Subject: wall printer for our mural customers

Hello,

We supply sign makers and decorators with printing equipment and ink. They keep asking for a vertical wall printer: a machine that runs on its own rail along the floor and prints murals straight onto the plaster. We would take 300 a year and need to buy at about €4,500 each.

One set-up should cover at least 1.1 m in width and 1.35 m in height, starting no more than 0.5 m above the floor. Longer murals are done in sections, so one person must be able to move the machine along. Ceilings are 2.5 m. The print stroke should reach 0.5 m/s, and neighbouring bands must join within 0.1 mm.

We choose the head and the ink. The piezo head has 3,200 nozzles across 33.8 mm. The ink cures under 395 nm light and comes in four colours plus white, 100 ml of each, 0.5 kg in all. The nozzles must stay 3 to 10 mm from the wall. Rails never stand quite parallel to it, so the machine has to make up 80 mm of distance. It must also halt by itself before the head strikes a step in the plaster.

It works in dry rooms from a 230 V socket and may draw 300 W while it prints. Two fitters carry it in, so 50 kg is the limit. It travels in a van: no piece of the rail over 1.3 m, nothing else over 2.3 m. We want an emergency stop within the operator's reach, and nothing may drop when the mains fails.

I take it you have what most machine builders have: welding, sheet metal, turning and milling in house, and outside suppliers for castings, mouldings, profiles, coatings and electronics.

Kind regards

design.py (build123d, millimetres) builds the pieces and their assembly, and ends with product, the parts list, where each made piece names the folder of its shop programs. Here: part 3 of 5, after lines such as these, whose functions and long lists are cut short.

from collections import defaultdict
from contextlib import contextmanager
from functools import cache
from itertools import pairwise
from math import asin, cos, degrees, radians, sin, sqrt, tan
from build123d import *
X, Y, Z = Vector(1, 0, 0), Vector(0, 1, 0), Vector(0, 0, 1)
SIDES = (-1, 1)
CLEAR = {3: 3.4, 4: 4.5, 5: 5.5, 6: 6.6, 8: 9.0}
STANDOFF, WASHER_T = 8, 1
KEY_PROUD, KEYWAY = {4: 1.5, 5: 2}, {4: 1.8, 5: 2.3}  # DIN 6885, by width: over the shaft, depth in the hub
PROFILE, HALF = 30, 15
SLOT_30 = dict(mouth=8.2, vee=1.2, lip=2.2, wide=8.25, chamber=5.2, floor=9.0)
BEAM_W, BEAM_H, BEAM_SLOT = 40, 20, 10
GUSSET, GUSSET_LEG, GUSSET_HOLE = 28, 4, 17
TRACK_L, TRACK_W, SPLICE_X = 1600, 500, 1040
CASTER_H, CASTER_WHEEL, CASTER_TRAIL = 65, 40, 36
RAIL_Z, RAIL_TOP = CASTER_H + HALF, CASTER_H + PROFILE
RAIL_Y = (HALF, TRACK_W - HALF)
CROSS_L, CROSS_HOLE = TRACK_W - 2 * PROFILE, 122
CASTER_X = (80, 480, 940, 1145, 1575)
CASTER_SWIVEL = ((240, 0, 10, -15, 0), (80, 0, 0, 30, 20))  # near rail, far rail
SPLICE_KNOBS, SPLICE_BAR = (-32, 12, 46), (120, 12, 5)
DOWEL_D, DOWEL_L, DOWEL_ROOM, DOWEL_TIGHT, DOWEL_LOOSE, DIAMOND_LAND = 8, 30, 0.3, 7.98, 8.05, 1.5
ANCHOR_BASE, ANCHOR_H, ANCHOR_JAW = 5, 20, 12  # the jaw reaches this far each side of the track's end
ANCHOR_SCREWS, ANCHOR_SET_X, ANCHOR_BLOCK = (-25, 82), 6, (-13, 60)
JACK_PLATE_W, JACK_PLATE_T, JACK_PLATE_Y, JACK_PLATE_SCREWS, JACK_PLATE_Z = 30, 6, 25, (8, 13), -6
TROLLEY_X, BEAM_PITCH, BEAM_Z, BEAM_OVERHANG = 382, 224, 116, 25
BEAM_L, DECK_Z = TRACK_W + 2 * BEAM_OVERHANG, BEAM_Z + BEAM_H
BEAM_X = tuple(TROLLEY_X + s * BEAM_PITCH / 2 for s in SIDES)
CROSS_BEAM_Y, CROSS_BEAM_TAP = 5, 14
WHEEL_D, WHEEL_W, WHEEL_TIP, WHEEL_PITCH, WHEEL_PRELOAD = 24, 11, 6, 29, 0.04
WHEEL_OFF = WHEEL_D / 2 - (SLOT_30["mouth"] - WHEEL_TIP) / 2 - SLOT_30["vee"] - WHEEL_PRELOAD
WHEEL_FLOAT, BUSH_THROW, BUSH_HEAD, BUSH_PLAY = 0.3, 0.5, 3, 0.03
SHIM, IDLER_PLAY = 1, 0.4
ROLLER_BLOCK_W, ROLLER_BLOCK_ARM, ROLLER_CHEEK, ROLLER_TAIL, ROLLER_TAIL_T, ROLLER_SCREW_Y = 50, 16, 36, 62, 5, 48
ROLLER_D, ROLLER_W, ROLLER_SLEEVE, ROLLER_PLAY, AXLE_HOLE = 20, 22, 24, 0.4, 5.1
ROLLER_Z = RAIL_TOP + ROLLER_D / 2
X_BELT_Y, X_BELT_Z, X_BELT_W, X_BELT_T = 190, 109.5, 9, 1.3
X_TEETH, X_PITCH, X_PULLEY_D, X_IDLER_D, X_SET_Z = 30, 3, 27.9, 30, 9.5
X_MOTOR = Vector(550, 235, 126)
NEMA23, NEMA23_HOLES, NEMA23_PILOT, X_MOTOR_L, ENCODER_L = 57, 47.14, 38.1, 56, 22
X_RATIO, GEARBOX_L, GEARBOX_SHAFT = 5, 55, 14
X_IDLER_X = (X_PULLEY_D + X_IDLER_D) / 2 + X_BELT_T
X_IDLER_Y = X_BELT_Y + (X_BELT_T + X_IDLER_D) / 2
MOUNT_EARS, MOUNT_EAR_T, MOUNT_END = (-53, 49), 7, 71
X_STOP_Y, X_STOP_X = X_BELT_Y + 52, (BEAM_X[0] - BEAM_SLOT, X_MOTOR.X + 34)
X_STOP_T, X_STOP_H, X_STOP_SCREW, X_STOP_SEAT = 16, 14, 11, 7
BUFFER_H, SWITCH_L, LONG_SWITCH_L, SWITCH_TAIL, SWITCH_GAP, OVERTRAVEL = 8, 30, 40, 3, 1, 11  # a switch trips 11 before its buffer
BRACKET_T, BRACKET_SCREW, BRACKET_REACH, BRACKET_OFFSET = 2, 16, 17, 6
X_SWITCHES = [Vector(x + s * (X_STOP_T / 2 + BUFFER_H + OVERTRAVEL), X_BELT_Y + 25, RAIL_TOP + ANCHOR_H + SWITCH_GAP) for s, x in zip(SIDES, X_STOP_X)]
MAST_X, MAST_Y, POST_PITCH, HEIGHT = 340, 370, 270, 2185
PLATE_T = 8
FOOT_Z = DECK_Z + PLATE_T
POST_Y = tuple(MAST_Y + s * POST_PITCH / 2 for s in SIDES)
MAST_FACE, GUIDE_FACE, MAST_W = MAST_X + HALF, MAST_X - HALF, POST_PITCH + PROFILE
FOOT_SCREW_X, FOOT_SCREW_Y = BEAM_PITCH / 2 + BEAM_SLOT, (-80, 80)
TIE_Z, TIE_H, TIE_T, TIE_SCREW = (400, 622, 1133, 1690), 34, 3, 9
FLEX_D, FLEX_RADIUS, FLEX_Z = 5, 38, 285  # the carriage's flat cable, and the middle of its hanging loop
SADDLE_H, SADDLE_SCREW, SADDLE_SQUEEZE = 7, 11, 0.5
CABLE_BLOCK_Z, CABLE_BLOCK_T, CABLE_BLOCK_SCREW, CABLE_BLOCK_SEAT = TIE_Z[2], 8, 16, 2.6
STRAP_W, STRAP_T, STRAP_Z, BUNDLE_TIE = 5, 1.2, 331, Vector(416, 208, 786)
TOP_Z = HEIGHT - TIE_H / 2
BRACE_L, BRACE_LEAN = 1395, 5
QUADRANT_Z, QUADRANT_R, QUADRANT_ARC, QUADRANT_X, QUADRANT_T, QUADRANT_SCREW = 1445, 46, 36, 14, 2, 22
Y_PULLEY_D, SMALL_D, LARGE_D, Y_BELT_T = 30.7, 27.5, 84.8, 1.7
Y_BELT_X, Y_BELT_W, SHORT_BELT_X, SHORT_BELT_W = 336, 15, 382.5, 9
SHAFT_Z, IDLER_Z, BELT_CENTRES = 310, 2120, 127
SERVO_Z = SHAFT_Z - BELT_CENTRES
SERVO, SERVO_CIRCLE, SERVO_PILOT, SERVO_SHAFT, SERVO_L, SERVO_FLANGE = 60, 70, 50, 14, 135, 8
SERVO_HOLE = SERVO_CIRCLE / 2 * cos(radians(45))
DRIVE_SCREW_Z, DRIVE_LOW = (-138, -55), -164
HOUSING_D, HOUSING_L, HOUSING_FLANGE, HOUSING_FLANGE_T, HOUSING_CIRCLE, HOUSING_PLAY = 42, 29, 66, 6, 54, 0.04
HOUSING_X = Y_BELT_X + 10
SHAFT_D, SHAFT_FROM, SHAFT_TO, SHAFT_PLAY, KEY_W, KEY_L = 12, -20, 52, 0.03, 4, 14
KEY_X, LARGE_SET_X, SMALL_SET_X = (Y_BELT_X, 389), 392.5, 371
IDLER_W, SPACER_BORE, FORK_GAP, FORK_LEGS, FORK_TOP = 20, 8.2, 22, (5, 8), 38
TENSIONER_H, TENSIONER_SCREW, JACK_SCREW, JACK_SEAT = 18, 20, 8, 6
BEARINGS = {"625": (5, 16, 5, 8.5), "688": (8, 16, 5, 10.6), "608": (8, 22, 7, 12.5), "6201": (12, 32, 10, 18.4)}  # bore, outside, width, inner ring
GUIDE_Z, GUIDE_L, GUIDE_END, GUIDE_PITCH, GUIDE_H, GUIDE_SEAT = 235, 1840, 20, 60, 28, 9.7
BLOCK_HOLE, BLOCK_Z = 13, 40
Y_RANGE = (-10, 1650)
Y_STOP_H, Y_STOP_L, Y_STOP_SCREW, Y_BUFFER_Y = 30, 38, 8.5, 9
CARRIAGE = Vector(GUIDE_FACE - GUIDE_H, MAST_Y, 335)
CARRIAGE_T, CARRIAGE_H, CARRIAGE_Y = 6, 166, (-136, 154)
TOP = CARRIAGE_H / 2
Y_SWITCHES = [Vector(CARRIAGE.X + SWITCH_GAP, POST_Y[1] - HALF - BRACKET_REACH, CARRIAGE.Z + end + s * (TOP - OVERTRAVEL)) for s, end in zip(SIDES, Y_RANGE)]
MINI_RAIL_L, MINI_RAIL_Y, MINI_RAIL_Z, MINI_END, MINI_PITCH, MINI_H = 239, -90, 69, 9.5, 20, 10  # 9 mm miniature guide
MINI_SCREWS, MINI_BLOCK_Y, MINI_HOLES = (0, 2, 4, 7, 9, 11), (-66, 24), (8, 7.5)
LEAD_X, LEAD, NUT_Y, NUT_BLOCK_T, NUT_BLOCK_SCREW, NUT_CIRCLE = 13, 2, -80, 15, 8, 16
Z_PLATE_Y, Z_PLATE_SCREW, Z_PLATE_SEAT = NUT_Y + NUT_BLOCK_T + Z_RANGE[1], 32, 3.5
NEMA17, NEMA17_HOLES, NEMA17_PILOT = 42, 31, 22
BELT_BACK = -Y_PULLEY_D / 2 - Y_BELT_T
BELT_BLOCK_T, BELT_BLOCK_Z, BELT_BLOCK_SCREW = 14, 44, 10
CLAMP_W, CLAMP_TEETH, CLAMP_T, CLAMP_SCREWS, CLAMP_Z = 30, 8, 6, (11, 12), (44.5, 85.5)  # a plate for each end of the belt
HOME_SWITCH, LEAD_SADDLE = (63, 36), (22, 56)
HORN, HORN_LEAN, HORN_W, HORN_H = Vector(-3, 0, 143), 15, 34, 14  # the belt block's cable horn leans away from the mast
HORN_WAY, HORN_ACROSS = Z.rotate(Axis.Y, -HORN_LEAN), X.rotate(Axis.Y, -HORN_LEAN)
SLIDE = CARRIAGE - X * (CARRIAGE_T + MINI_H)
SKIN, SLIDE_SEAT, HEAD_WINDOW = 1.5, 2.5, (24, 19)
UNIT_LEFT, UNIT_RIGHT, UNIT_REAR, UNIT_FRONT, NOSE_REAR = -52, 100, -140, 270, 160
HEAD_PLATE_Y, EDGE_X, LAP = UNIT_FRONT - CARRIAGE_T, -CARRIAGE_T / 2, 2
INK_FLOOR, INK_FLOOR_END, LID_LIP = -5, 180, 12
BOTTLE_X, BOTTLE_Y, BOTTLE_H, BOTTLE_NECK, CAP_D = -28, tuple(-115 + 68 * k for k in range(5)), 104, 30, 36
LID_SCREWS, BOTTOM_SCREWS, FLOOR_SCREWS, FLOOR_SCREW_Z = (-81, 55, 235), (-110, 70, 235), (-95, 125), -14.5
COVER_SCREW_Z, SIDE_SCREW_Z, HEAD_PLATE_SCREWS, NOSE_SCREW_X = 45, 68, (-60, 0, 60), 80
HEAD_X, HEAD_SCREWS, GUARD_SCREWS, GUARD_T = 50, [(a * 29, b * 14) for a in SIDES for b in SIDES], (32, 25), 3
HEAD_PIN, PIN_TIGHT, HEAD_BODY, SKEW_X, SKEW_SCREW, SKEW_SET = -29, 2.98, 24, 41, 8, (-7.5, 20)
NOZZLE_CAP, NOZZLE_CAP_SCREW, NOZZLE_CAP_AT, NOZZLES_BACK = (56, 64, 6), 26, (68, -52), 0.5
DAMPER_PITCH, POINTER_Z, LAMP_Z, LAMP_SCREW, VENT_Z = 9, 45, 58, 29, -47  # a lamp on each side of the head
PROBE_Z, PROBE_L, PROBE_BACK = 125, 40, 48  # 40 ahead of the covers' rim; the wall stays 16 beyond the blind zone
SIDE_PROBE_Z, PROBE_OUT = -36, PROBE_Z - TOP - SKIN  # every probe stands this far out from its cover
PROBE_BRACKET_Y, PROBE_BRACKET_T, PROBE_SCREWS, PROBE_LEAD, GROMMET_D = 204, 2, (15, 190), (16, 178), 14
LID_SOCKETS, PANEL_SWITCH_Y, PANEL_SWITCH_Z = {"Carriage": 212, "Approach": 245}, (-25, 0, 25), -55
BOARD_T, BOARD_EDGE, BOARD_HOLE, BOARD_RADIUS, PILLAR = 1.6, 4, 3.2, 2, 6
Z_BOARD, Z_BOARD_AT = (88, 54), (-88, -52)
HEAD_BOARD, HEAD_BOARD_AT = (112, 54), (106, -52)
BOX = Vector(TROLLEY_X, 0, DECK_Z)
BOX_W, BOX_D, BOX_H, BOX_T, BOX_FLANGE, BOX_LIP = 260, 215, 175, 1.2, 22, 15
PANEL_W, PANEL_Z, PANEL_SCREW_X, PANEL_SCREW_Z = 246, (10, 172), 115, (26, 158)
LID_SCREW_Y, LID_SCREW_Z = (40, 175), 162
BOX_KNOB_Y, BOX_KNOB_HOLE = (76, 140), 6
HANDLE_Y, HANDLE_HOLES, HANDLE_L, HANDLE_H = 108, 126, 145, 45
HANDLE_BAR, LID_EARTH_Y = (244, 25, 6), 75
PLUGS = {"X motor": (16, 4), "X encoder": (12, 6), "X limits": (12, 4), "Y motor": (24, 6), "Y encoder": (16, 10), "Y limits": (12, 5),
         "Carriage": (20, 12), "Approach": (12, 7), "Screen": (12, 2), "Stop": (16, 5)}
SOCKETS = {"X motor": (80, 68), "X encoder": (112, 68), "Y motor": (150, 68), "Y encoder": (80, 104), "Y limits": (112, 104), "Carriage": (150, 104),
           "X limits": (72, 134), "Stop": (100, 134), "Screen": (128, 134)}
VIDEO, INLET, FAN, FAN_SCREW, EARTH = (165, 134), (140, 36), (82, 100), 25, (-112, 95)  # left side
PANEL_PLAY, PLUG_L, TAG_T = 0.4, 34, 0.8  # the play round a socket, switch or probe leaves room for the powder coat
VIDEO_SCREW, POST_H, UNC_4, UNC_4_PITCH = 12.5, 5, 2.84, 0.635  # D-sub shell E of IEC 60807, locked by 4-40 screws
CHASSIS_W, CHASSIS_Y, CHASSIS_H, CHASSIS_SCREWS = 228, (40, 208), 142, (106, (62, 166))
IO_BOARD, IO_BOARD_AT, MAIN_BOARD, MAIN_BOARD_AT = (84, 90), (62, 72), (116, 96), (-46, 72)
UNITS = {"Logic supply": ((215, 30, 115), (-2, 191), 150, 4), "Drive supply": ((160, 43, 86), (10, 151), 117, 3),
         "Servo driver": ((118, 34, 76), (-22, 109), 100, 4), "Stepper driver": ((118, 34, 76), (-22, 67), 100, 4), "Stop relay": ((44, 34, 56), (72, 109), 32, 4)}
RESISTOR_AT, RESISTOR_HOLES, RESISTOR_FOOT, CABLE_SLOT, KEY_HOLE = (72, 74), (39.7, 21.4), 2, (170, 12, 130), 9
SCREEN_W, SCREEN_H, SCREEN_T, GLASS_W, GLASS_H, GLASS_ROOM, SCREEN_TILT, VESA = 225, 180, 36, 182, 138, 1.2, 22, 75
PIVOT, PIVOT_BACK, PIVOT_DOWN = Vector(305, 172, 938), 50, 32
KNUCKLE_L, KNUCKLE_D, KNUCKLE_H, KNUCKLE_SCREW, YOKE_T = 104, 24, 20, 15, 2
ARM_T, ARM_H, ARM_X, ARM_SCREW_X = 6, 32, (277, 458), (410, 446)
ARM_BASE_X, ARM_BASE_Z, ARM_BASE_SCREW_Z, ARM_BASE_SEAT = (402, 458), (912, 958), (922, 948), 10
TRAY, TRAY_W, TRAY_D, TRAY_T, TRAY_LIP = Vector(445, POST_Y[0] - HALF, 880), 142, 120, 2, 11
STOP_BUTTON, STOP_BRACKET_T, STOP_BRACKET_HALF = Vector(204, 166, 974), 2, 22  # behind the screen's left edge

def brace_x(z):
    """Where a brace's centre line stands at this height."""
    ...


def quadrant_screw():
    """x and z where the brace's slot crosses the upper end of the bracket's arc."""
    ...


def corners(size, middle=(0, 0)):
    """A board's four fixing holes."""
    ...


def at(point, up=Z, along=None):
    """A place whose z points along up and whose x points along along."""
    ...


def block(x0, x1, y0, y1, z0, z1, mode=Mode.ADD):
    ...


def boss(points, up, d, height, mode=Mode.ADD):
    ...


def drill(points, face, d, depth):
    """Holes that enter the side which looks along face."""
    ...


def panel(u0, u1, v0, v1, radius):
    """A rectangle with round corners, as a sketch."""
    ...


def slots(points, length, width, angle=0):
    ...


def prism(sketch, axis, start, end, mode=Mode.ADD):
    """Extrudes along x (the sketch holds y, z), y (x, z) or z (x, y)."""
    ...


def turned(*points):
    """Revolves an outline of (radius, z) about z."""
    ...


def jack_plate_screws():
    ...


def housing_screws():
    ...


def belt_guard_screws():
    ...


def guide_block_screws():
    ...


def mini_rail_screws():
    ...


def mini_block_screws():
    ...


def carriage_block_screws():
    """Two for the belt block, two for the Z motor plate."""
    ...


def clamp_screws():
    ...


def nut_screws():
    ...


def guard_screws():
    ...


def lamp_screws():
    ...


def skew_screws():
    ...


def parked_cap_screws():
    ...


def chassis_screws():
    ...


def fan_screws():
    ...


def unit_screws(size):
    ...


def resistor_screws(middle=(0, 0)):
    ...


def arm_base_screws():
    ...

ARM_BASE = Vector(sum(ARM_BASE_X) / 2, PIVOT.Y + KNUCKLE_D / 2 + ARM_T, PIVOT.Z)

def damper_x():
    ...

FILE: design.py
def make_locking_screw():
    with BuildPart() as piece:
        turned((0, -15.5), (UNC_4 / 2, -15.5), (UNC_4 / 2, 0), (2.5, 0), (2.5, 6), (3, 7), (3, 16), (0, 16))
    return piece.part


def make_push_button():
    with BuildPart() as piece:
        turned((0, -19), (3, -19), (3, -14), (3.5, -14), (3.5, 0), (5.5, 0), (5.5, 2), (2, 2), (2, 8), (0, 8))
    return piece.part


def make_toggle():
    with BuildPart() as piece:
        turned((0, -18), (3, -18), (3, 0), (4.5, 0), (4.5, 1.6), (3, 1.6), (3, 5), (1.3, 5), (1.6, 14), (0, 14.8))
    return piece.part


def make_saddle():
    """Squeezes a flat cable that runs along y."""
    with BuildPart() as piece:
        prism(panel(-SADDLE_SCREW - 4, SADDLE_SCREW + 4, -7, 7, 2), "z", 0, SADDLE_H)
        block(-FLEX_D - 0.2, FLEX_D + 0.2, -7, 7, 0, FLEX_D - SADDLE_SQUEEZE, Mode.SUBTRACT)
        drill([(s * SADDLE_SCREW, 0, 0) for s in SIDES], -Z, CLEAR[4], SADDLE_H)
    return piece.part


def make_cable_tie(wide, deep, radius):
    """Drawn tight round what it holds."""
    x, y, t = wide / 2, deep / 2, STRAP_T
    with BuildPart() as piece:
        prism(panel(-x - t, x + t, -y - t, y + t, radius + t), "z", -STRAP_W / 2, STRAP_W / 2)
        block(x, x + 5, -3, 3, -STRAP_W / 2 - 1, STRAP_W / 2 + 1)
        prism(panel(-x, x, -y, y, radius), "z", -STRAP_W, STRAP_W, Mode.SUBTRACT)
    return piece.part


def make_handle():
    half, high = HANDLE_L / 2, HANDLE_H
    with BuildSketch() as bow:
        Polygon((-half, 0), (half, 0), (half - 2, 18), (half - 17, high), (17 - half, high), (2 - half, 18), align=None)
        fillet([v for v in bow.vertices() if v.Y > 1], 10)
        add(panel(19 - half, half - 19, -10, high - 11, 5), mode=Mode.SUBTRACT)
    with BuildPart() as piece:
        prism(bow.sketch, "y", -11, 11)
        fillet([e for e in piece.edges() if abs(e.center().Y) > 10 and e.center().Z > 0.1], 3)
        drill([(s * HANDLE_HOLES / 2, 0, 0) for s in SIDES], -Z, 6, 13)
    return piece.part


def make_screen():
    """Its back lies at y = 0."""
    half_w, half_h, wide, high = SCREEN_W / 2, SCREEN_H / 2, GLASS_W / 2 + GLASS_ROOM, GLASS_H / 2 + GLASS_ROOM
    with BuildPart() as piece:
        prism(panel(-half_w, half_w, -half_h, half_h, 3), "y", -SCREEN_T, 10 - SCREEN_T)
        prism(panel(8 - half_w, half_w - 8, 8 - half_h, half_h - 8, 5), "y", 10 - SCREEN_T, 0)
        block(-wide, wide, -SCREEN_T, 4 - SCREEN_T, -high, high, Mode.SUBTRACT)
        prism(slots([(s * x, 0) for s in SIDES for x in range(64, 100, 8)], 90, 3, 90), "y", -2, 0, Mode.SUBTRACT)
        drill([(a * VESA / 2, 0, b * VESA / 2) for a in SIDES for b in SIDES], Y, 4, 8)
    return piece.part


def make_screen_glass():
    with BuildPart() as piece:
        block(-GLASS_W / 2, GLASS_W / 2, 1 - SCREEN_T, 3 - SCREEN_T, -GLASS_H / 2, GLASS_H / 2)
    return piece.part


def make_screen_tape():
    """The foam bed of the glass"""
    with BuildPart() as piece:
        block(-GLASS_W / 2, GLASS_W / 2, 3 - SCREEN_T, 4 - SCREEN_T, -GLASS_H / 2, GLASS_H / 2)
        block(5 - GLASS_W / 2, GLASS_W / 2 - 5, 3 - SCREEN_T, 4 - SCREEN_T, 5 - GLASS_H / 2, GLASS_H / 2 - 5, Mode.SUBTRACT)
    return piece.part


def make_keyboard():
    with BuildPart() as piece:
        prism(panel(-45, 45, -38, 38, 8), "z", 0, 15)
        with Locations((0, 0, 15)), GridLocations(10, 12, 8, 5):
            Box(8, 9, 4)
    return piece.part


def make_mouse():
    with BuildPart() as piece:
        prism(panel(-19, 19, -36, 36, 18), "z", 0, 32)
        fillet(piece.edges().group_by(Axis.Z)[-1], 16)
        boss([(-2.5, 14, 27)], X, 14, 5)
    return piece.part


# ======================================================================== Where each copy goes, in the order of assembly

PLACES, BODIES, JOINS, ORDER = {}, {"track": []}, [], []
BENCH = [ORDER]


def copy_of(piece, place, body):
    PLACES.setdefault(piece, []).append(place)
    name = f"{piece}-{len(PLACES[piece])}"
    BODIES.setdefault(body, []).append(name)
    return name


def step(names, way, travel):
    BENCH[-1].append({"put": names, "from": [round(v, 4) for v in way], "travel": travel})
    return names


def fit(piece, places, body, way, travel=60):
    return step([copy_of(piece, place, body) for place in places], way, travel)


def fit_unit(parts, place, way, travel=60):
    """The parts of one bought unit, each (piece, body)."""
    return step([copy_of(piece, place, body) for piece, body in parts], way, travel)


def fasten(piece, points, face, body, travel=None):
    """Screws, nuts and the like that bear on a face and come in square to it."""
    return fit(piece, [at(p, face) for p in points], body, face, travel or int(piece.rpartition("x")[2]) + 2)


def slot_nuts(piece, points, face, body, way, travel):
    return fit(piece, [at(p, face, way) for p in points], body, way, travel)


def wind(piece, place, body):
    BENCH[-1].append({"put": [copy_of(piece, place, body)], "in_place": "wound"})


def press(names, into):
    JOINS.extend([name, into, "press"] for name in names)


@contextmanager
def aside(name, way, travel):
    """A group that is built on the bench and then put in as one."""
    BENCH.append([])
    yield
    ORDER.append({"group": name, "steps": BENCH.pop()})
    step([f"@{name}"], way, travel)


def bearing(size, middle, way, width, inner_body, outer_body):
    """A bearing that goes in from that side, flush with a hub of that width."""
    return fit_unit([(f"Bearing {size} inner ring", inner_body), (f"Bearing {size} outer ring", outer_body)], at(middle + way * (width / 2 - BEARINGS[size][2]), way), way, 50)


def gusset(corner, leg, other, body, side, screws=("Cap screw M6x12", "Cap screw M6x12")):
    """A corner bracket; its screws come into the corner from that side."""
    fit("Gusset", [at(corner, other, leg)], body, (leg + other).normalized(), 30)
    for screw, along, face in zip(screws, (leg, other), (other, leg)):
        name = copy_of(screw, at(corner + along * GUSSET_HOLE + face * GUSSET_LEG, face), body)
        BENCH[-1].append({"put": [name], "path": [list(face * 30), list(side * 40)]})


def hang_wheel(body, middle, outward):
    """A V-wheel on two bearings and an eccentric bush, screwed up against its block."""
    axle, half = middle + outward * BUSH_THROW, WHEEL_W / 2 + WHEEL_FLOAT
    with aside(body, -Z, 20):
        wheel = fit("V-wheel", [Pos(middle)], body, Z)[0]
        for way in (Z, -Z):
            press(bearing("688", middle, way, WHEEL_W, "trolley", body)[1:], wheel)
        fit("Eccentric bush", [at(middle, Z, outward)], "trolley", -Z, 20)
        fasten("Washer M5", [axle + Z * half], Z, "trolley", 10)
    fasten("Thread lock screw M5x25", [axle - Z * (half + BUSH_HEAD)], -Z, "trolley")


def hang_idler(body, middle):
    """A belt idler on two bearings, screwed up against the motor mount."""
    with aside(body, -Z, 20):
        wheel = fit("Belt idler", [Pos(middle)], body, Z)[0]
        press(bearing("625", middle, Z, WHEEL_W, "trolley", body)[1:], wheel)
        fit("Shim ring M5", [Pos(middle - Z * SHIM / 2)], "trolley", -Z, 20)
        press(bearing("625", middle, -Z, WHEEL_W, "trolley", body)[1:], wheel)
        fit("Shim ring M5", [Pos(middle + Z * WHEEL_W / 2)], "trolley", Z, 20)
    fasten("Button screw M5x20", [middle - Z * WHEEL_W / 2], -Z, "trolley")


def seat_roller(body, middle, inward):
    """Only the outer rings are pressed, with the roller's face on the anvil; the sleeve goes in between the two bearings."""
    with aside(body, -Z, 40):
        roller = fit("Load roller", [at(middle, Y)], body, Y)[0]
        press(bearing("688", middle, Y, ROLLER_W, "trolley", body)[1:], roller)
        fit("Roller sleeve", [at(middle, Y)], "trolley", -Y, 30)
        press(bearing("688", middle, -Y, ROLLER_W, "trolley", body)[1:], roller)
    fasten("Thread lock cap screw M5x40", [middle + inward * (ROLLER_CHEEK - HALF)], inward, "trolley")


def set_screw(middle, way, shaft, key, body):
    """Bears on a pulley's key."""
    fasten("Thread lock set screw M4x4", [Vector(middle) + way * (shaft / 2 + KEY_PROUD[key] + 4)], way, body, 10)


def limit_switch(face, way, back, body):
    """An M8 switch that looks along way from face, locked by a nut at back."""
    fit("Limit switch", [at(face, way)], body, -way, 40)
    fasten("Thin nut M8x1", [back], -way, body, 30)


def round_socket(name, point, face, wall, body):
    fasten(f"{name} socket", [point], face, body, 20)
    fasten(f"Socket nut M{PLUGS[name][0]}", [point - face * wall], -face, body, 12)


def saddle(point, face, across, body):
    fit("Cable saddle", [at(point, face, across)], body, face, 20)
    fasten("Cap screw M4x12", [point + face * SADDLE_H + across * s * SADDLE_SCREW for s in SIDES], face, body)


def track_section(rail, start, end, anchor_x):
    rails = ((RAIL_Y[0], Y), (RAIL_Y[1], -Y))
    members = ((start + HALF, X), (end - HALF, -X))
    for y, inward in rails:
        fit(rail, [at((start, y, RAIL_Z), X)], "track", Z)
        slot_nuts("Slot nut M6", [Vector(x, y, RAIL_Z) + way * (HALF + GUSSET_HOLE) + inward * HALF for x, way in members], inward, "track", X, end - start)
        slot_nuts("Slot nut M8", [(x, y, CASTER_H) for x in CASTER_X if start < x < end], -Z, "track", X, end - start)
    for x, way in members:
        with aside(f"cross member at {x}", Z, 60):
            fit("Cross member", [at((x, PROFILE, RAIL_Z), Y)], "track", Z)
            slot_nuts("Slot nut M6", [Vector(x, y, RAIL_Z) + inward * (HALF + GUSSET_HOLE) + way * HALF for y, inward in rails], way, "track", Y, CROSS_L)
            if x == anchor_x:
                slot_nuts("Slot nut M6", [(x, X_BELT_Y + y, RAIL_TOP) for y in ANCHOR_SCREWS], Z, "track", Y, CROSS_L)
        for y, inward in rails:
            gusset(Vector(x, y, RAIL_Z) + (way + inward) * HALF, way, inward, "track", Z)
    for y, swivels in zip(RAIL_Y, CASTER_SWIVEL):
        for x, swivel in zip(CASTER_X, swivels):
            if start < x < end:
                stem = Pos(x, y, CASTER_H) * Rot(Z=swivel)
                step([copy_of("Caster", stem, "track"), copy_of("Caster wheel", stem * Pos(CASTER_TRAIL, 0, CASTER_WHEEL / 2 - CASTER_H), "track")], -Z, 12)


def lay_track():
    track_section("Long rail", 0, SPLICE_X, HALF)
    fit("Splice bar", [at((SPLICE_X, y, CASTER_H + SLOT_30["lip"])) for y in RAIL_Y], "track", X)
    for k, (piece, y) in enumerate(zip(("Splice dowel", "Diamond pin"), RAIL_Y), 1):
        press(fit(piece, [at((SPLICE_X - DOWEL_L / 2, y, RAIL_Z), X, Z)], "track", X, 20), f"Long rail-{k}")
    with aside("short track section", X, 100):
        track_section("Short rail", SPLICE_X, TRACK_L, TRACK_L - HALF)
    fasten("Thumb screw", [(SPLICE_X + x, y, CASTER_H) for y in RAIL_Y for x in SPLICE_KNOBS], -Z, "track", 12)


def traverse_stop(x, way, screw):
    top = Vector(x, X_STOP_Y, BEAM_Z)
    with aside(f"traverse stop at {x:g}", -Z, 40):
        fit("Traverse stop", [at(top, Z, way)], "trolley", -Z, 30)
        fasten("Buffer", [top - Z * X_STOP_H / 2 + way * X_STOP_T / 2], way, "trolley", 10)
    fasten(screw, [top + Y * s * X_STOP_SCREW - Z * (X_STOP_H - X_STOP_SEAT) for s in SIDES], -Z, "trolley")


def bracket_switch(face, way, screw, out, along, size):
    """A long switch between two nuts on a bracket, which screws to a slot that looks along out."""
    corner = screw - along * BRACKET_SCREW + out.cross(along) * BRACKET_OFFSET
    hole = corner + out * BRACKET_REACH + out.cross(along) * BRACKET_OFFSET + along * BRACKET_T / 2
    with aside(f"switch at {face.X:g}, {face.Z:g}", out, 40):
        fit("Switch bracket", [at(corner, out, along)], "trolley", out)
        fit("Long limit switch", [at(face, way)], "trolley", way, 50)
        for side in (way, -way):
            fasten("Thin nut M8x1", [hole + side * BRACKET_T / 2], side, "trolley", 30)
    fasten("Washer M5", [screw + out * BRACKET_T], out, "trolley", 10)
    fasten(f"Thread lock screw {size}", [screw + out * (BRACKET_T + WASHER_T)], out, "trolley")

def build_trolley():
    body, mid_z, rails = "trolley", BEAM_Z + BEAM_H / 2, ((0, 1), (TRACK_W, -1))
    fit("Cross beam", [Pos(TROLLEY_X, CROSS_BEAM_Y, mid_z)], body, Z)
    for s, x in zip(SIDES, BEAM_X):
        fit("Trolley beam", [Pos(x, -BEAM_OVERHANG, mid_z)], body, X * s)
        under = [(x + a * BEAM_SLOT, y + inward * ROLLER_SCREW_Y, BEAM_Z) for y, inward in rails for a in SIDES]
        under += [(X_STOP_X[0], X_STOP_Y + a * X_STOP_SCREW, BEAM_Z) for a in SIDES if s < 0]
        slot_nuts("Small slot nut M5", under, -Z, body, Y, BEAM_L)
        above = [(TROLLEY_X + s * FOOT_SCREW_X, MAST_Y + y, DECK_Z) for y in FOOT_SCREW_Y]
        slot_nuts("Small slot nut M5", above, Z, body, Y, BEAM_L)
        fasten("Button screw M5x50", [(x + s * BEAM_W / 2, CROSS_BEAM_Y + a * BEAM_SLOT, mid_z) for a in SIDES], X * s, body)
    ears = [Vector(BEAM_X[1] + BEAM_W / 2, X_MOTOR.Y + y, mid_z) for y in MOUNT_EARS]
    slot_nuts("Small slot nut M5", ears, X, body, Y, BEAM_L)
    bracket = Vector(BEAM_X[0] - BEAM_W / 2, X_SWITCHES[0].Y + 2 * BRACKET_OFFSET, mid_z)
    slot_nuts("Small slot nut M5", [bracket], -X, body, Y, BEAM_L)
    count = 0
    for x in BEAM_X:
        for y, inward in rails:
            fit("Roller block", [at((x, y, BEAM_Z), Z, X * inward)], body, -Z)
            fasten("Thread lock cap screw M5x10", [(x + s * BEAM_SLOT, y + inward * ROLLER_SCREW_Y, BEAM_Z - ROLLER_TAIL_T) for s in SIDES], -Z, body)
            seat_roller(f"roller {count // 2 + 1}", Vector(x, y + inward * HALF, ROLLER_Z), Y * inward)
            for s in SIDES:
                count += 1
                hang_wheel(f"wheel {count}", Vector(x + s * WHEEL_PITCH / 2, y - inward * WHEEL_OFF, RAIL_Z), X * s)
    fit("Motor mount", [Pos(X_MOTOR)], body, X)
    fasten("Cap screw M5x12", [p + X * MOUNT_EAR_T for p in ears], X, body)
    with aside("traverse motor", Z, 60):
        fit_unit([("X motor", body), ("X motor rotor", "traverse rotor"), ("X gearbox shaft", "traverse shaft")], at(X_MOTOR, -Z), Z)
        pulley = Vector(X_MOTOR.X, X_MOTOR.Y, X_BELT_Z)
        fit("X pulley", [Pos(pulley)], "traverse shaft", -Z, 30)
        set_screw(pulley + Z * X_SET_Z, X, GEARBOX_SHAFT, 5, "traverse shaft")
    fasten("Cap screw M4x12", [X_MOTOR + (a * NEMA23_HOLES / 2, b * NEMA23_HOLES / 2, 5) for a in SIDES for b in SIDES], Z, body)
    for k, s in enumerate(SIDES, 1):
        hang_idler(f"belt idler {k}", Vector(X_MOTOR.X + s * X_IDLER_X, X_IDLER_Y, X_BELT_Z))
    traverse_stop(X_STOP_X[0], -X, "Cap screw M5x12")
    traverse_stop(X_STOP_X[1], X, "Cap screw M5x16")
    bracket_switch(X_SWITCHES[0], -Z, bracket, -X, -Z, "M5x8")
    limit_switch(X_SWITCHES[1], -Z, Vector(X_SWITCHES[1].X, X_SWITCHES[1].Y, X_MOTOR.Z), body)


def string_track():
    ends, outer = (0, TRACK_L), Vector(-ANCHOR_JAW - JACK_PLATE_T, X_BELT_Y, RAIL_TOP)
    with aside("sliding anchor", Z, 60):
        fit("Belt anchor", [Pos(0, X_BELT_Y, RAIL_TOP)], "track", Z)
        fit("Jack plate", [Pos(outer + X * JACK_PLATE_T)], "track", -X)
        fasten("Cap screw M4x12", [outer + (0, y, z) for y, z in jack_plate_screws()], -X, "track")
    fit("End anchor", [Pos(TRACK_L, X_BELT_Y, RAIL_TOP)], "track", Z)
    fasten("Cap screw M6x12", [(TRACK_L - HALF, X_BELT_Y + y, RAIL_TOP + ANCHOR_BASE) for y in ANCHOR_SCREWS], Z, "track")
    wind("Traverse belt", Pos(0, X_BELT_Y, X_BELT_Z), "track")
    jaw = X_BELT_Y - X_BELT_T / 2
    fit("Belt jaw", [Pos(x, jaw - 1.5, X_BELT_Z) for x in ends], "track", Z, 20)
    fasten("Set screw M4x10", [(x + s * ANCHOR_SET_X, jaw - 3 - 10, X_BELT_Z) for x in ends for s in SIDES], -Y, "track")
    fasten("Cap screw M5x25", [(-25, X_BELT_Y + JACK_PLATE_Y, RAIL_TOP + JACK_PLATE_Z)], -X, "track")
    fasten("Anchor knob", [(HALF, X_BELT_Y + y, RAIL_TOP + ANCHOR_BASE) for y in ANCHOR_SCREWS], Z, "track", 14)


def post_screws(y):
    """On a post's right face: for the ties and the top plate, the drive plate, and the half-round bracket."""
    return ([Vector(MAST_FACE, y, z + s * TIE_SCREW) for z in (*TIE_Z, TOP_Z) for s in SIDES], [Vector(MAST_FACE, y, SHAFT_Z + z) for z in DRIVE_SCREW_Z],
            [Vector(MAST_FACE, y, QUADRANT_Z + s * QUADRANT_SCREW) for s in SIDES])


def lift_stops():
    """Middle of each stop block, and the way that its buffer looks."""
    reach = TOP + BUFFER_H + Y_STOP_H / 2
    return [(Vector(GUIDE_FACE, POST_Y[1], CARRIAGE.Z + end + s * reach), Z * -s) for s, end in zip(SIDES, Y_RANGE)]


def build_lift_drive():
    body, plate = "trolley", Vector(MAST_FACE, MAST_Y, SHAFT_Z)
    start, servo = Vector(HOUSING_X, MAST_Y, SHAFT_Z), plate - Z * BELT_CENTRES
    middle = start + X * HOUSING_L / 2
    fit("Drive plate", [Pos(plate)], body, X)
    with aside("lift shaft", X, 80):
        housing = fit("Bearing housing", [at(middle, X)], body, X)[0]
        shaft = fit("Drive shaft", [at(start, X, Z)], "lift shaft", X, 80)[0]
        for way in (X, -X):
            inner, outer = bearing("6201", middle, way, HOUSING_L, "lift shaft", body)
            press([inner], shaft)
            press([outer], housing)
    fasten("Button screw M4x12", [plate + (PLATE_T + HOUSING_FLANGE_T, y, z) for y, z in housing_screws()], X, body)
    fit_unit([("Y servo", body), ("Y servo rotor", "lift rotor")], at(servo, X, Y), -X)
    holes = [servo + (0, a * SERVO_HOLE, b * SERVO_HOLE) for a in SIDES for b in SIDES]
    fasten("Cap screw M5x25", [p - X * SERVO_FLANGE for p in holes], -X, body)
    fasten("Washer M5", [p + X * PLATE_T for p in holes], X, body, 12)
    fasten("Lock nut M5", [p + X * (PLATE_T + WASHER_T) for p in holes], X, body, 12)
    fit("Key", [Pos(x, MAST_Y, SHAFT_Z + SHAFT_D / 2 + KEY_PROUD[KEY_W]) for x in KEY_X], "lift shaft", Z, 10)
    for piece, x, way, set_x in (("Lift pulley", Y_BELT_X, -X, Y_BELT_X), ("Large pulley", SHORT_BELT_X, X, LARGE_SET_X)):
        fit(piece, [at((x, MAST_Y, SHAFT_Z), X, Z)], "lift shaft", way)
        set_screw((set_x, MAST_Y, SHAFT_Z), Z, SHAFT_D, KEY_W, "lift shaft")
    fit("Small pulley", [at((SHORT_BELT_X, MAST_Y, SERVO_Z), -X, Y)], "lift rotor", X)
    set_screw((SMALL_SET_X, MAST_Y, SERVO_Z), Y, SERVO_SHAFT, 5, "lift rotor")


def build_top_idler():
    body, middle = "trolley", Vector(Y_BELT_X, MAST_Y, IDLER_Z)
    fit("Idler fork", [Pos(middle)], body, Z)
    with aside("top idler", -Z, 50):
        idler = fit("Top idler", [at(middle, X)], "top idler", X)[0]
        press(bearing("608", middle, X, IDLER_W, body, "top idler")[1:], idler)
        fit("Idler spacer", [at(middle, X)], body, -X, 20)
        press(bearing("608", middle, -X, IDLER_W, body, "top idler")[1:], idler)
        for way in (X, -X):
            fasten("Shim ring M8", [middle + way * IDLER_W / 2], way, body, 10)
    fasten("Cap screw M8x35", [middle - X * (FORK_GAP / 2 + FORK_LEGS[0])], -X, body)


def build_mast():
    body, slide_in = "trolley", HEIGHT - FOOT_Z
    fit("Foot plate", [Pos(TROLLEY_X, MAST_Y, DECK_Z)], body, Z)
    for y, inward in zip(POST_Y, (Y, -Y)):
        foot = Vector(MAST_X, y, FOOT_Z)
        fit("Post", [Pos(foot)], body, Z)
        fasten("Cap screw M8x25", [foot - Z * PLATE_T], -Z, body)
        slot_nuts("Slot nut M6", [foot + inward * HALF + Z * GUSSET_HOLE], inward, body, Z, slide_in)
        slot_nuts("Slot nut M5", sum(post_screws(y), []), X, body, Z, slide_in)
        gusset(foot + inward * HALF, inward, Z, body, X)
    rail = Vector(GUIDE_FACE, POST_Y[1], GUIDE_Z)
    rail_screws = [rail + Z * z for z in range(GUIDE_END, GUIDE_L, 2 * GUIDE_PITCH)]
    for k, (stop, way) in enumerate(lift_stops()):
        slot_nuts("Slot nut M5", [stop + Z * s * Y_STOP_SCREW for s in SIDES], -X, body, Z, slide_in)
        if not k:
            slot_nuts("Slot nut M4", rail_screws, -X, body, Z, slide_in)
    fit("Guide rail", [at(rail, -X, Z)], body, -X)
    fasten("Cap screw M4x16", [p - X * GUIDE_SEAT for p in rail_screws], -X, body)
    for s in SIDES:
        fit("Guide block", [at((GUIDE_FACE, POST_Y[1], CARRIAGE.Z + s * BLOCK_Z), -X, Z)], "carriage", Z, GUIDE_L)
    for stop, way in lift_stops():
        plate = stop - X * (GUIDE_H + CARRIAGE_T / 2)
        fit("Lift stop", [Pos(stop)], body, -X)
        fasten("Cap screw M5x45", [stop + (-Y_STOP_L, 0, s * Y_STOP_SCREW) for s in SIDES], -X, body)
        fasten("Buffer", [plate + Y * Y_BUFFER_Y + way * Y_STOP_H / 2], way, body, 10)
    for face in Y_SWITCHES:
        screw = Vector(MAST_X, POST_Y[1] - HALF, face.Z - 2 * BRACKET_OFFSET)
        slot_nuts("Slot nut M5", [screw], -Y, body, Z, slide_in)
        bracket_switch(face, -X, screw, -Y, X, "M5x10")
    block_at = Vector(MAST_X, POST_Y[0] + HALF, CABLE_BLOCK_Z)
    block_screws = [block_at + Z * s * CABLE_BLOCK_SCREW for s in SIDES]
    slot_nuts("Slot nut M5", block_screws, Y, body, Z, slide_in)
    fit("Cable block", [Pos(block_at)], body, Y)
    fasten("Cap screw M5x10", [p + Y * CABLE_BLOCK_SEAT for p in block_screws], Y, body, 20)
    saddle(block_at + Y * CABLE_BLOCK_T, Y, X, body)
    with aside("lift drive", X, 200):
        build_lift_drive()
    fasten("Cap screw M5x16", [p + X * PLATE_T for y in POST_Y for p in post_screws(y)[1]], X, body)
    wind("Short belt", Pos(SHORT_BELT_X, MAST_Y, SERVO_Z), body)
    guard = Vector(MAST_FACE + PLATE_T, MAST_Y, SHAFT_Z)
    fit("Belt guard", [Pos(guard)], body, X)
    fasten("Thread lock screw M4x8", [guard + (SKIN, y, z) for y, z in belt_guard_screws()], X, body)
    fit("Tie plate", [Pos(MAST_FACE, MAST_Y, z) for z in TIE_Z], body, X)
    fasten("Thread lock screw M5x10", [p + X * TIE_T for y in POST_Y for p in post_screws(y)[0][:-2]], X, body)
    fit("Top plate", [Pos(MAST_FACE, MAST_Y, TOP_Z)], body, X)
    fasten("Button screw M5x16", [p + X * PLATE_T for y in POST_Y for p in post_screws(y)[0][-2:]], X, body)
    fit("Tensioner block", [Pos(Y_BELT_X, MAST_Y, HEIGHT)], body, -X)
    fasten("Button screw M5x16", [(MAST_FACE + PLATE_T, MAST_Y + s * TENSIONER_SCREW, HEIGHT - TENSIONER_H / 2) for s in SIDES], X, body)
    with aside("idler in its fork", -X, 60):
        build_top_idler()
    fasten("Cap screw M5x30", [(Y_BELT_X, MAST_Y + s * JACK_SCREW, HEIGHT - JACK_SEAT) for s in SIDES], Z, body)


def brace_mast():
    body, up = "trolley", Vector(-sin(radians(BRACE_LEAN)), 0, cos(radians(BRACE_LEAN)))
    (arc_x, arc_z), low = quadrant_screw(), FOOT_Z + GUSSET_HOLE
    for y, inward in zip(POST_Y, (Y, -Y)):
        outer = y - inward.Y * HALF
        fit("Half-round bracket", [at((MAST_FACE, outer, QUADRANT_Z), Z * inward.Y, X)], body, X)
        fasten("Thread lock screw M5x10", [p + X * QUADRANT_T for p in post_screws(y)[2]], X, body)
        with aside(f"brace at {y:g}", Z, 100):
            fit("Brace", [Pos(BEAM_X[1], y, FOOT_Z) * Rot(Y=-BRACE_LEAN)], body, Z)
            slot_nuts("Slot nut M6", [(brace_x(low), y + inward.Y * HALF, low)], inward, body, up, BRACE_L)
            if y == POST_Y[0]:
                slot_nuts("Slot nut M6", [(x, outer, z) for x, z in arm_base_screws()], -inward, body, up, BRACE_L)
            slot_nuts("Slot nut M5", [(arc_x, outer, arc_z)], -inward, body, up, BRACE_L)
        gusset(Vector(brace_x(low), y + inward.Y * HALF, FOOT_Z), inward, Z, body, -X, ("Cap screw M6x10", "Cap screw M6x12"))
        arc, pivot = Vector(arc_x, outer, arc_z) - inward * QUADRANT_T, Vector(MAST_FACE + QUADRANT_X, outer, QUADRANT_Z)
        fasten("Button screw M4x40", [pivot - inward * QUADRANT_T], -inward, body)
        fasten("Lock nut M4", [pivot + inward * PROFILE], inward, body, 12)
        fasten("Washer M5", [arc], -inward, body, 10)
        fasten("Thread lock screw M5x10", [arc - inward * WASHER_T], -inward, body)


def build_carriage():
    body, face = "carriage", CARRIAGE - X * CARRIAGE_T
    fit("Carriage plate", [Pos(CARRIAGE)], body, -X)
    fit("Mini rail", [at(face + (0, MINI_RAIL_Y, s * MINI_RAIL_Z), -X, Y) for s in SIDES], body, -X)
    fasten("Cap screw M3x8", [face + (-3, y, z) for y, z in mini_rail_screws()], -X, body)
    for y in MINI_BLOCK_Y:
        fit("Mini block", [at(face + (0, y, s * MINI_RAIL_Z), -X, Y) for s in SIDES], "print unit", Y, MINI_RAIL_L)
    saddle(CARRIAGE + (0, *LEAD_SADDLE), X, Z, body)
    motor, nut = CARRIAGE + (LEAD_X, Z_PLATE_Y + PLATE_T, 0), CARRIAGE + (LEAD_X, NUT_Y, 0)
    with aside("approach drive", X, 60):
        fit("Z motor plate", [Pos(CARRIAGE + Y * Z_PLATE_Y)], body, X)
        fit_unit([("Z motor", body), ("Lead screw", "lead screw")], at(motor, -Y), Y, 140)
        fasten("Cap screw M3x8", [motor + (a * NEMA17_HOLES / 2, Z_PLATE_SEAT - PLATE_T, b * NEMA17_HOLES / 2) for a in SIDES for b in SIDES], -Y, body)
        fit("Nut block", [Pos(SLIDE + Y * NUT_Y)], "print unit", -Y)
        fasten("Lead nut", [nut], -Y, "print unit", 30)
        fasten("Cap screw M3x10", [nut + (x, -3.5, z) for x, z in nut_screws()], -Y, "print unit")
    with aside("belt block", X, 60):
        belt = Vector(Y_BELT_X, MAST_Y + BELT_BACK, CARRIAGE.Z)
        fit("Belt block", [Pos(CARRIAGE + Y * BELT_BACK)], body, X)
        fit("Belt clamp", [Pos(belt + (0, Y_BELT_T, z)) for z in CLAMP_Z], body, Y)
        fasten("Thread lock cap screw M4x16", [belt + (x, Y_BELT_T + CLAMP_T, middle + z) for middle in CLAMP_Z for x, z in clamp_screws()], Y, body)
        saddle(belt + (0, -BELT_BLOCK_T, CLAMP_Z[0]), -Y, X, body)
        for y, way in ((-BELT_BLOCK_T, -Y), (Y_BELT_T, Y)):
            saddle(CARRIAGE + HORN + Y * (BELT_BACK + y), way, HORN_ACROSS, body)
    fasten("Cap screw M4x12", [face + (0, y, z) for y, z in sum(carriage_block_screws(), [])], -X, body)
    limit_switch(SLIDE + (SWITCH_GAP, *HOME_SWITCH), -X, CARRIAGE + (0, *HOME_SWITCH), body)


def build_head():
    body, back = "print unit", SLIDE + Y * HEAD_PLATE_Y
    front, head = back + Y * CARRIAGE_T, back + X * HEAD_X
    plate = fit("Head plate", [Pos(back)], body, Y)[0]
    press(fit("Head dowel", [at(front + X * (HEAD_X + HEAD_PIN), -Y)], body, -Y, 12), plate)
    fit("Skew block", [Pos(head + X * SKEW_X)], body, -Y)
    fasten("Countersunk screw M3x12", [front + (x, 0, z) for x, z in skew_screws()], Y, body)
    spikes = fit("Printhead", [Pos(head)], body, -Y)[0]
    fasten("Thread lock set screw M3x20", [head + (HEAD_BODY + 20, SKEW_SET[0], s * SKEW_SET[1]) for s in SIDES], X, body, 25)
    fasten("Cap screw M3x8", [head + (x, -4, z) for x, z in HEAD_SCREWS], -Y, body)
    press(fit("Damper", [Pos(head + (x, -26, 0)) for x in damper_x()], body, -Y, 20), spikes)
    fit("Nozzle guard", [Pos(front + X * HEAD_X)], body, Y)
    fasten("Countersunk screw M3x8", [front + (x, GUARD_T, z) for x, z in guard_screws()], Y, body)
    fit("Laser pointer", [at(front + (BOTTLE_X, 0, POINTER_Z), Y)], body, Y, 40)
    fasten("Pointer nut", [back + (BOTTLE_X, 0, POINTER_Z)], -Y, body, 30)
    fit("UV lamp", [at(head + Z * s * LAMP_Z, Z * -s, X * -s) for s in SIDES], body, -Y)
    fasten("Countersunk screw M3x12", [front + (x, 0, z) for x, z in lamp_screws()], Y, body)


def mount_probe(cover, foot, up):
    """A probe on its bracket, which stands at foot on the cover's outside; up points away from the cover."""
    body, across, hole = "print unit", Y.cross(up), foot + up * PROBE_OUT
    screws = [foot + across * s * PROBE_SCREWS[0] + Y * (PROBE_SCREWS[1] - PROBE_BRACKET_Y) for s in SIDES]
    press(fasten("Clinch nut", [p - up * SKIN for p in screws], -up, body, 10), cover)
    fit("Probe bracket", [at(foot, up, across)], body, up)
    fasten("Thread lock screw M4x8", [p + up * PROBE_BRACKET_T for p in screws], up, body)
    fit("Distance probe", [at(hole + Y * (UNIT_FRONT - PROBE_BACK - PROBE_BRACKET_Y), Y)], body, Y)
    fasten("Probe nut", [hole], Y, body, 20)
    fasten("Probe nut", [hole - Y * PROBE_BRACKET_T], -Y, body, 30)


def build_nose():
    body, top = "print unit", TOP + SKIN
    cover = fit("Nose cover", [Pos(SLIDE)], body, X)[0]
    for s in SIDES:
        fasten("Grommet", [SLIDE + (*PROBE_LEAD, s * top)], Z * s, body, 12)
        mount_probe(cover, SLIDE + (HEAD_X, PROBE_BRACKET_Y, s * top), Z * s)
    mount_probe(cover, SLIDE + (UNIT_RIGHT, PROBE_BRACKET_Y, SIDE_PROBE_Z), X)


def park_nozzle_cap():
    """Its gasket bears on the cover as it does on the head."""
    body, seat, t = "print unit", SLIDE + (UNIT_LEFT - NOZZLES_BACK, *NOZZLE_CAP_AT), NOZZLE_CAP[2]
    with aside("nozzle cap", -X, 30):
        cap = fit("Nozzle cap", [at(seat, -X, Z)], body, -X)[0]
        JOINS.append([fit("Cap gasket", [at(seat, -X, Z)], body, X, 10)[0], cap, "glue"])
        fasten("Luer valve", [seat - X * t], -X, body, 10)
    fasten("Cap knob", [SLIDE + (UNIT_LEFT - NOZZLES_BACK - t, y, z) for y, z in parked_cap_screws()], -X, body, 12)


def build_print_unit():
    body, face, small = "print unit", SLIDE - X * CARRIAGE_T, "Thread lock screw M3x6"
    rear, edge = SLIDE + (EDGE_X, UNIT_REAR, 0), SLIDE + Y * (HEAD_PLATE_Y + CARRIAGE_T / 2)
    fit("Slide plate", [Pos(SLIDE)], body, -X)
    fasten("Cap screw M3x6", [face + (SLIDE_SEAT, y, z) for y, z in mini_block_screws()], -X, body)
    fasten("Button screw M4x12", [face + (SLIDE_SEAT, NUT_Y + NUT_BLOCK_T / 2, s * NUT_BLOCK_SCREW) for s in SIDES], -X, body)
    with aside("head", Y, 80):
        build_head()
    fasten("Countersunk screw M3x12", [SLIDE + (EDGE_X, UNIT_FRONT, z) for z in HEAD_PLATE_SCREWS], Y, body)
    for piece, size, middle in (("Z controller", Z_BOARD, Z_BOARD_AT), ("Head board", HEAD_BOARD, HEAD_BOARD_AT)):
        feet = [face + (0, y, z) for y, z in corners(size, middle)]
        fasten("Pillar", feet, -X, body, 10)
        fit(piece, [at(face + (-PILLAR, *middle), -X, -Y)], body, -X)
        fasten(small, [p - X * (PILLAR + BOARD_T) for p in feet], -X, body)
    fit("Ink holder", [Pos(SLIDE)], body, -X)
    fit("Drip tray", [Pos(SLIDE)], body, -X)
    fasten("Cap screw M3x8", [face + (-2 * SKIN, y, FLOOR_SCREW_Z) for y in FLOOR_SCREWS], -X, body)
    fit("Ink bottle", [Pos(SLIDE + (BOTTLE_X, y, INK_FLOOR)) for y in BOTTLE_Y], body, Z, 110)
    with aside("ink lid", Z, 40):
        fit("Ink lid", [Pos(SLIDE)], body, Z)
        for name, y in LID_SOCKETS.items():
            round_socket(name, SLIDE + (BOTTLE_X, y, TOP + SKIN), Z, SKIN, body)
    fasten(small, [SLIDE + (EDGE_X, y, TOP + SKIN) for y in LID_SCREWS], Z, body)
    fasten("Bottle cap", [SLIDE + (BOTTLE_X, y, INK_FLOOR + BOTTLE_H) for y in BOTTLE_Y], Z, body, 20)
    for name, y in LID_SOCKETS.items():
        fasten(f"{name} plug", [SLIDE + (BOTTLE_X, y, TOP + SKIN)], Z, body, 20)
    with aside("board cover", -X, 70):
        cover = fit("Board cover", [Pos(SLIDE)], body, -X)[0]
        press(fasten("Clinch nut", [SLIDE + (UNIT_LEFT + SKIN, y, z) for y, z in parked_cap_screws()], X, body, 10), cover)
        mount_probe(cover, SLIDE + (UNIT_LEFT, PROBE_BRACKET_Y, SIDE_PROBE_Z), -X)
        switches = [SLIDE + (UNIT_LEFT, y, PANEL_SWITCH_Z) for y in PANEL_SWITCH_Y]
        for piece, nut, points in (("Jog button", "Button nut", switches[:2]), ("Sensing switch", "Switch nut", switches[2:])):
            fasten(piece, points, -X, body, 25)
            fasten(nut, [p + X * SKIN for p in points], X, body, 22)
    fasten(small, [SLIDE + (EDGE_X, y, -TOP - SKIN) for y in BOTTOM_SCREWS], -Z, body)
    fasten(small, [rear + Z * s * COVER_SCREW_Z for s in SIDES], -Y, body)
    fasten(small, [edge + (UNIT_LEFT, 0, s * SIDE_SCREW_Z) for s in SIDES], -X, body)
    park_nozzle_cap()
    with aside("nose", X, 120):
        build_nose()
    fasten(small, [edge + (UNIT_RIGHT, 0, s * COVER_SCREW_Z) for s in SIDES], X, body)
    for s in SIDES:
        fasten(small, [edge + (NOSE_SCREW_X, 0, s * (TOP + SKIN))], Z * s, body)


def build_chassis():
    body, floor = "trolley", BOX + Z * STANDOFF
    chassis = fit("Chassis", [Pos(floor)], body, Z)[0]
    boards = (("Main board", MAIN_BOARD, MAIN_BOARD_AT), ("IO board", IO_BOARD, IO_BOARD_AT))
    back = floor + Y * (CHASSIS_Y[0] + BOX_T)
    feet = [back + (x, 0, z) for _, size, middle in boards for x, z in corners(size, middle)]
    press(fit("Board standoff", [at(p, -Y) for p in feet], body, Y, 12), chassis)
    fit("Edge strip", [Pos(floor + Y * CHASSIS_Y[0])], body, -Y, 10)
    fit("Braking resistor", [Pos(floor + (*RESISTOR_AT, BOX_T))], body, Z)
    fasten("Cap screw M3x8", [floor + (x, y, BOX_T + RESISTOR_FOOT) for x, y in resistor_screws(RESISTOR_AT)], Z, body)
    fasten("Lock nut M3", [floor + (x, y, 0) for x, y in resistor_screws(RESISTOR_AT)], -Z, body, 10)
    for name, (_, (x, y), *_) in UNITS.items():
        fit(name, [Pos(floor + (x, y, BOX_T))], body, Z, 150)
    for size in (3, 4):
        fasten(f"Thread lock screw M{size}x6", [floor + (x, y, 0) for x, y in unit_screws(size)], -Z, body)
    for piece, _, (x, z) in boards:
        fit(piece, [at(back + (x, -STANDOFF, z), -Y)], body, -Y)
    fasten("Thread lock screw M3x6", [p - Y * (STANDOFF + BOARD_T) for p in feet], -Y, body)


def earth_point(head, way, sheet):
    """A pressed stud; the sheet is masked round it when it is coated."""
    press(fit("Earth stud", [at(head, way)], "trolley", -way, 15), sheet)
    for k, piece in enumerate(("Toothed washer", "Earth tag", "Nut M4")):
        fasten(piece, [head + way * (BOX_T + k * TAG_T)], way, "trolley", 15)


def build_box():
    body, half, t = "trolley", BOX_W / 2, BOX_T
    panel_screws = [BOX + (s * PANEL_SCREW_X, 0, z) for s in SIDES for z in PANEL_SCREW_Z]
    with aside("box tub", Z, 200):
        tub = fit("Box tub", [Pos(BOX)], body, Z)[0]
        press(fasten("Clinch nut", [p + Y * t for p in panel_screws], Y, body, 10), tub)
        press(fit("Chassis standoff", [Pos(BOX + (x, y, 0)) for x, y in chassis_screws()], body, -Z, 12), tub)
        press(fasten("Clinch nut M5", [(x, y, DECK_Z + t) for x in BEAM_X for y in BOX_KNOB_Y], Z, body, 10), tub)
        earth_point(BOX + (*EARTH, 0), Z, tub)
    fasten("Box knob", [(x, y, BEAM_Z) for x in BEAM_X for y in BOX_KNOB_Y], -Z, body, 27)
    with aside("chassis", Z, 200):
        build_chassis()
    fasten("Thread lock screw M4x6", [BOX + (x, y, STANDOFF + t) for x, y in chassis_screws()], Z, body)
    fit("Fan", [at(BOX + (t - half, *FAN), X)], body, Z, 120)
    fasten("Button screw M4x12", [BOX + (-half, y, z) for y, z in fan_screws()], -X, body)
    inlet = at(BOX + (-half, *INLET), -X, -Y)
    JOINS.append([fit("Mains inlet", [inlet], body, -X)[0], tub, "snap"])
    press(fit("Mains plug", [inlet], body, -X), "Mains inlet-1")
    for name, (y, z) in SOCKETS.items():
        round_socket(name, BOX + (half, y, z), X, t, body)
    for name, (y, z) in SOCKETS.items():
        fasten(f"{name} plug", [BOX + (half, y, z)], X, body, 12)
    video = BOX + (half, *VIDEO)
    posts = [video + Y * s * VIDEO_SCREW for s in SIDES]
    fit("Video socket", [at(video, X)], body, -X, 10)
    fasten("Jack post", posts, X, body, 10)
    fasten("Video plug", [video], X, body, 10)
    fasten("Locking screw", [p + X * 17 for p in posts], X, body, 18)
    with aside("box lid", Z, 60):
        lid = fit("Box lid", [Pos(BOX)], body, Z)[0]
        for s in SIDES:
            press(fasten("Clinch nut", [BOX + (s * (half - 2 * t), y, LID_SCREW_Z) for y in LID_SCREW_Y], X * -s, body, 10), lid)
        fit("Handle", [Pos(BOX + (0, HANDLE_Y, BOX_H))], body, Z)
        fit("Handle bar", [Pos(BOX + (0, HANDLE_Y, BOX_H - t))], body, -Z)
        fasten("Cap screw M6x16", [BOX + (s * HANDLE_HOLES / 2, HANDLE_Y, BOX_H - t - HANDLE_BAR[2]) for s in SIDES], -Z, body)
        earth_point(BOX + (t - half, LID_EARTH_Y, LID_SCREW_Z), X, lid)
    for s in SIDES:
        fasten("Thread lock screw M4x8", [BOX + (s * half, y, LID_SCREW_Z) for y in LID_SCREW_Y], X * s, body)
    fit("Front panel", [Pos(BOX)], body, -Y)
    fasten("Thread lock screw M4x8", [p - Y * t for p in panel_screws], -Y, body)


SCREEN = Pos(PIVOT) * Rot(X=-SCREEN_TILT) * Pos(0, -PIVOT_BACK, PIVOT_DOWN)


def on_screen(x, y, z):
    return (SCREEN * Pos(x, y, z)).position


def fit_screen():
    body, back, arm = "trolley", on_screen(0, 1, 0) - on_screen(0, 0, 0), PIVOT + Y * KNUCKLE_D / 2
    tray = fit("Tray", [Pos(TRAY)], body, -Y)[0]
    fit("Arm base", [Pos(ARM_BASE)], body, -Y)
    fasten("Cap screw M6x20", [(x, TRAY.Y - TRAY_T - ARM_BASE_SEAT, z) for x, z in arm_base_screws()], -Y, body)
    with aside("screen arm", -Y, 60):
        fit("Screen arm", [Pos(arm)], body, Y)
        fit("Knuckle", [Pos(PIVOT)], body, -Y)
        fit("Stop bracket", [Pos(arm + Y * ARM_T)], body, Y)
        fasten("Cap screw M5x16", [arm + (s * KNUCKLE_SCREW, ARM_T + STOP_BRACKET_T, 0) for s in SIDES], Y, body)
        fasten("Stop button", [STOP_BUTTON], -X, body, 50)
        fasten("Stop button nut", [STOP_BUTTON + X * STOP_BRACKET_T], X, body, 42)
    fasten("Cap screw M5x16", [(x, arm.Y, arm.Z) for x in ARM_SCREW_X], -Y, body)
    for piece, x in (("Keyboard", -21), ("Mouse", 48)):
        JOINS.append([fit(piece, [Pos(TRAY + (x, -77, TRAY_T))], body, Z, 12)[0], tray, "rests"])
    with aside("screen", -back, 80):
        layers = fit_unit([(piece, body) for piece in ("Touchscreen", "Screen tape", "Screen glass")], SCREEN, -back)
        JOINS.extend([*pair, "glue"] for pair in pairwise(layers))
        fit("Screen yoke", [SCREEN], body, back)
        fasten("Thread lock screw M4x8", [on_screen(a * VESA / 2, YOKE_T, b * VESA / 2) for a in SIDES for b in SIDES], back, body)
    for s in SIDES:
        fasten("Thread lock cap screw M6x12", [PIVOT + X * s * (KNUCKLE_L / 2 + YOKE_T)], X * s, body)


lay_track()
with aside("trolley", X, TRACK_L):
    build_trolley()
string_track()
with aside("mast", Z, 100):
    build_mast()
FOOT_SCREWS = [Vector(TROLLEY_X + s * FOOT_SCREW_X, MAST_Y + y, FOOT_Z) for s in SIDES for y in FOOT_SCREW_Y]
fasten("Washer M5", FOOT_SCREWS, Z, "trolley", 10)
fasten("Cap screw M5x14", [p + Z * WASHER_T for p in FOOT_SCREWS], Z, "trolley")
brace_mast()
with aside("carriage", -X, 100):
    build_carriage()

fasten("Cap screw M4x10", [CARRIAGE + (-CARRIAGE_T, y, z) for y, z in guide_block_screws()], -X, "carriage")
wind("Lift belt", Pos(Y_BELT_X, MAST_Y, SHAFT_Z), "trolley")
build_print_unit()
build_box()
fit_screen()
wind("Brace tie", Pos(brace_x(STRAP_Z), POST_Y[0] + FLEX_D / 2, STRAP_Z) * Rot(Y=-BRACE_LEAN) * Rot(Z=180), "trolley")
JOINS.append(["Brace tie-1", "Brace-1", "tie"])
wind("Bundle tie", Pos(BUNDLE_TIE), "trolley")
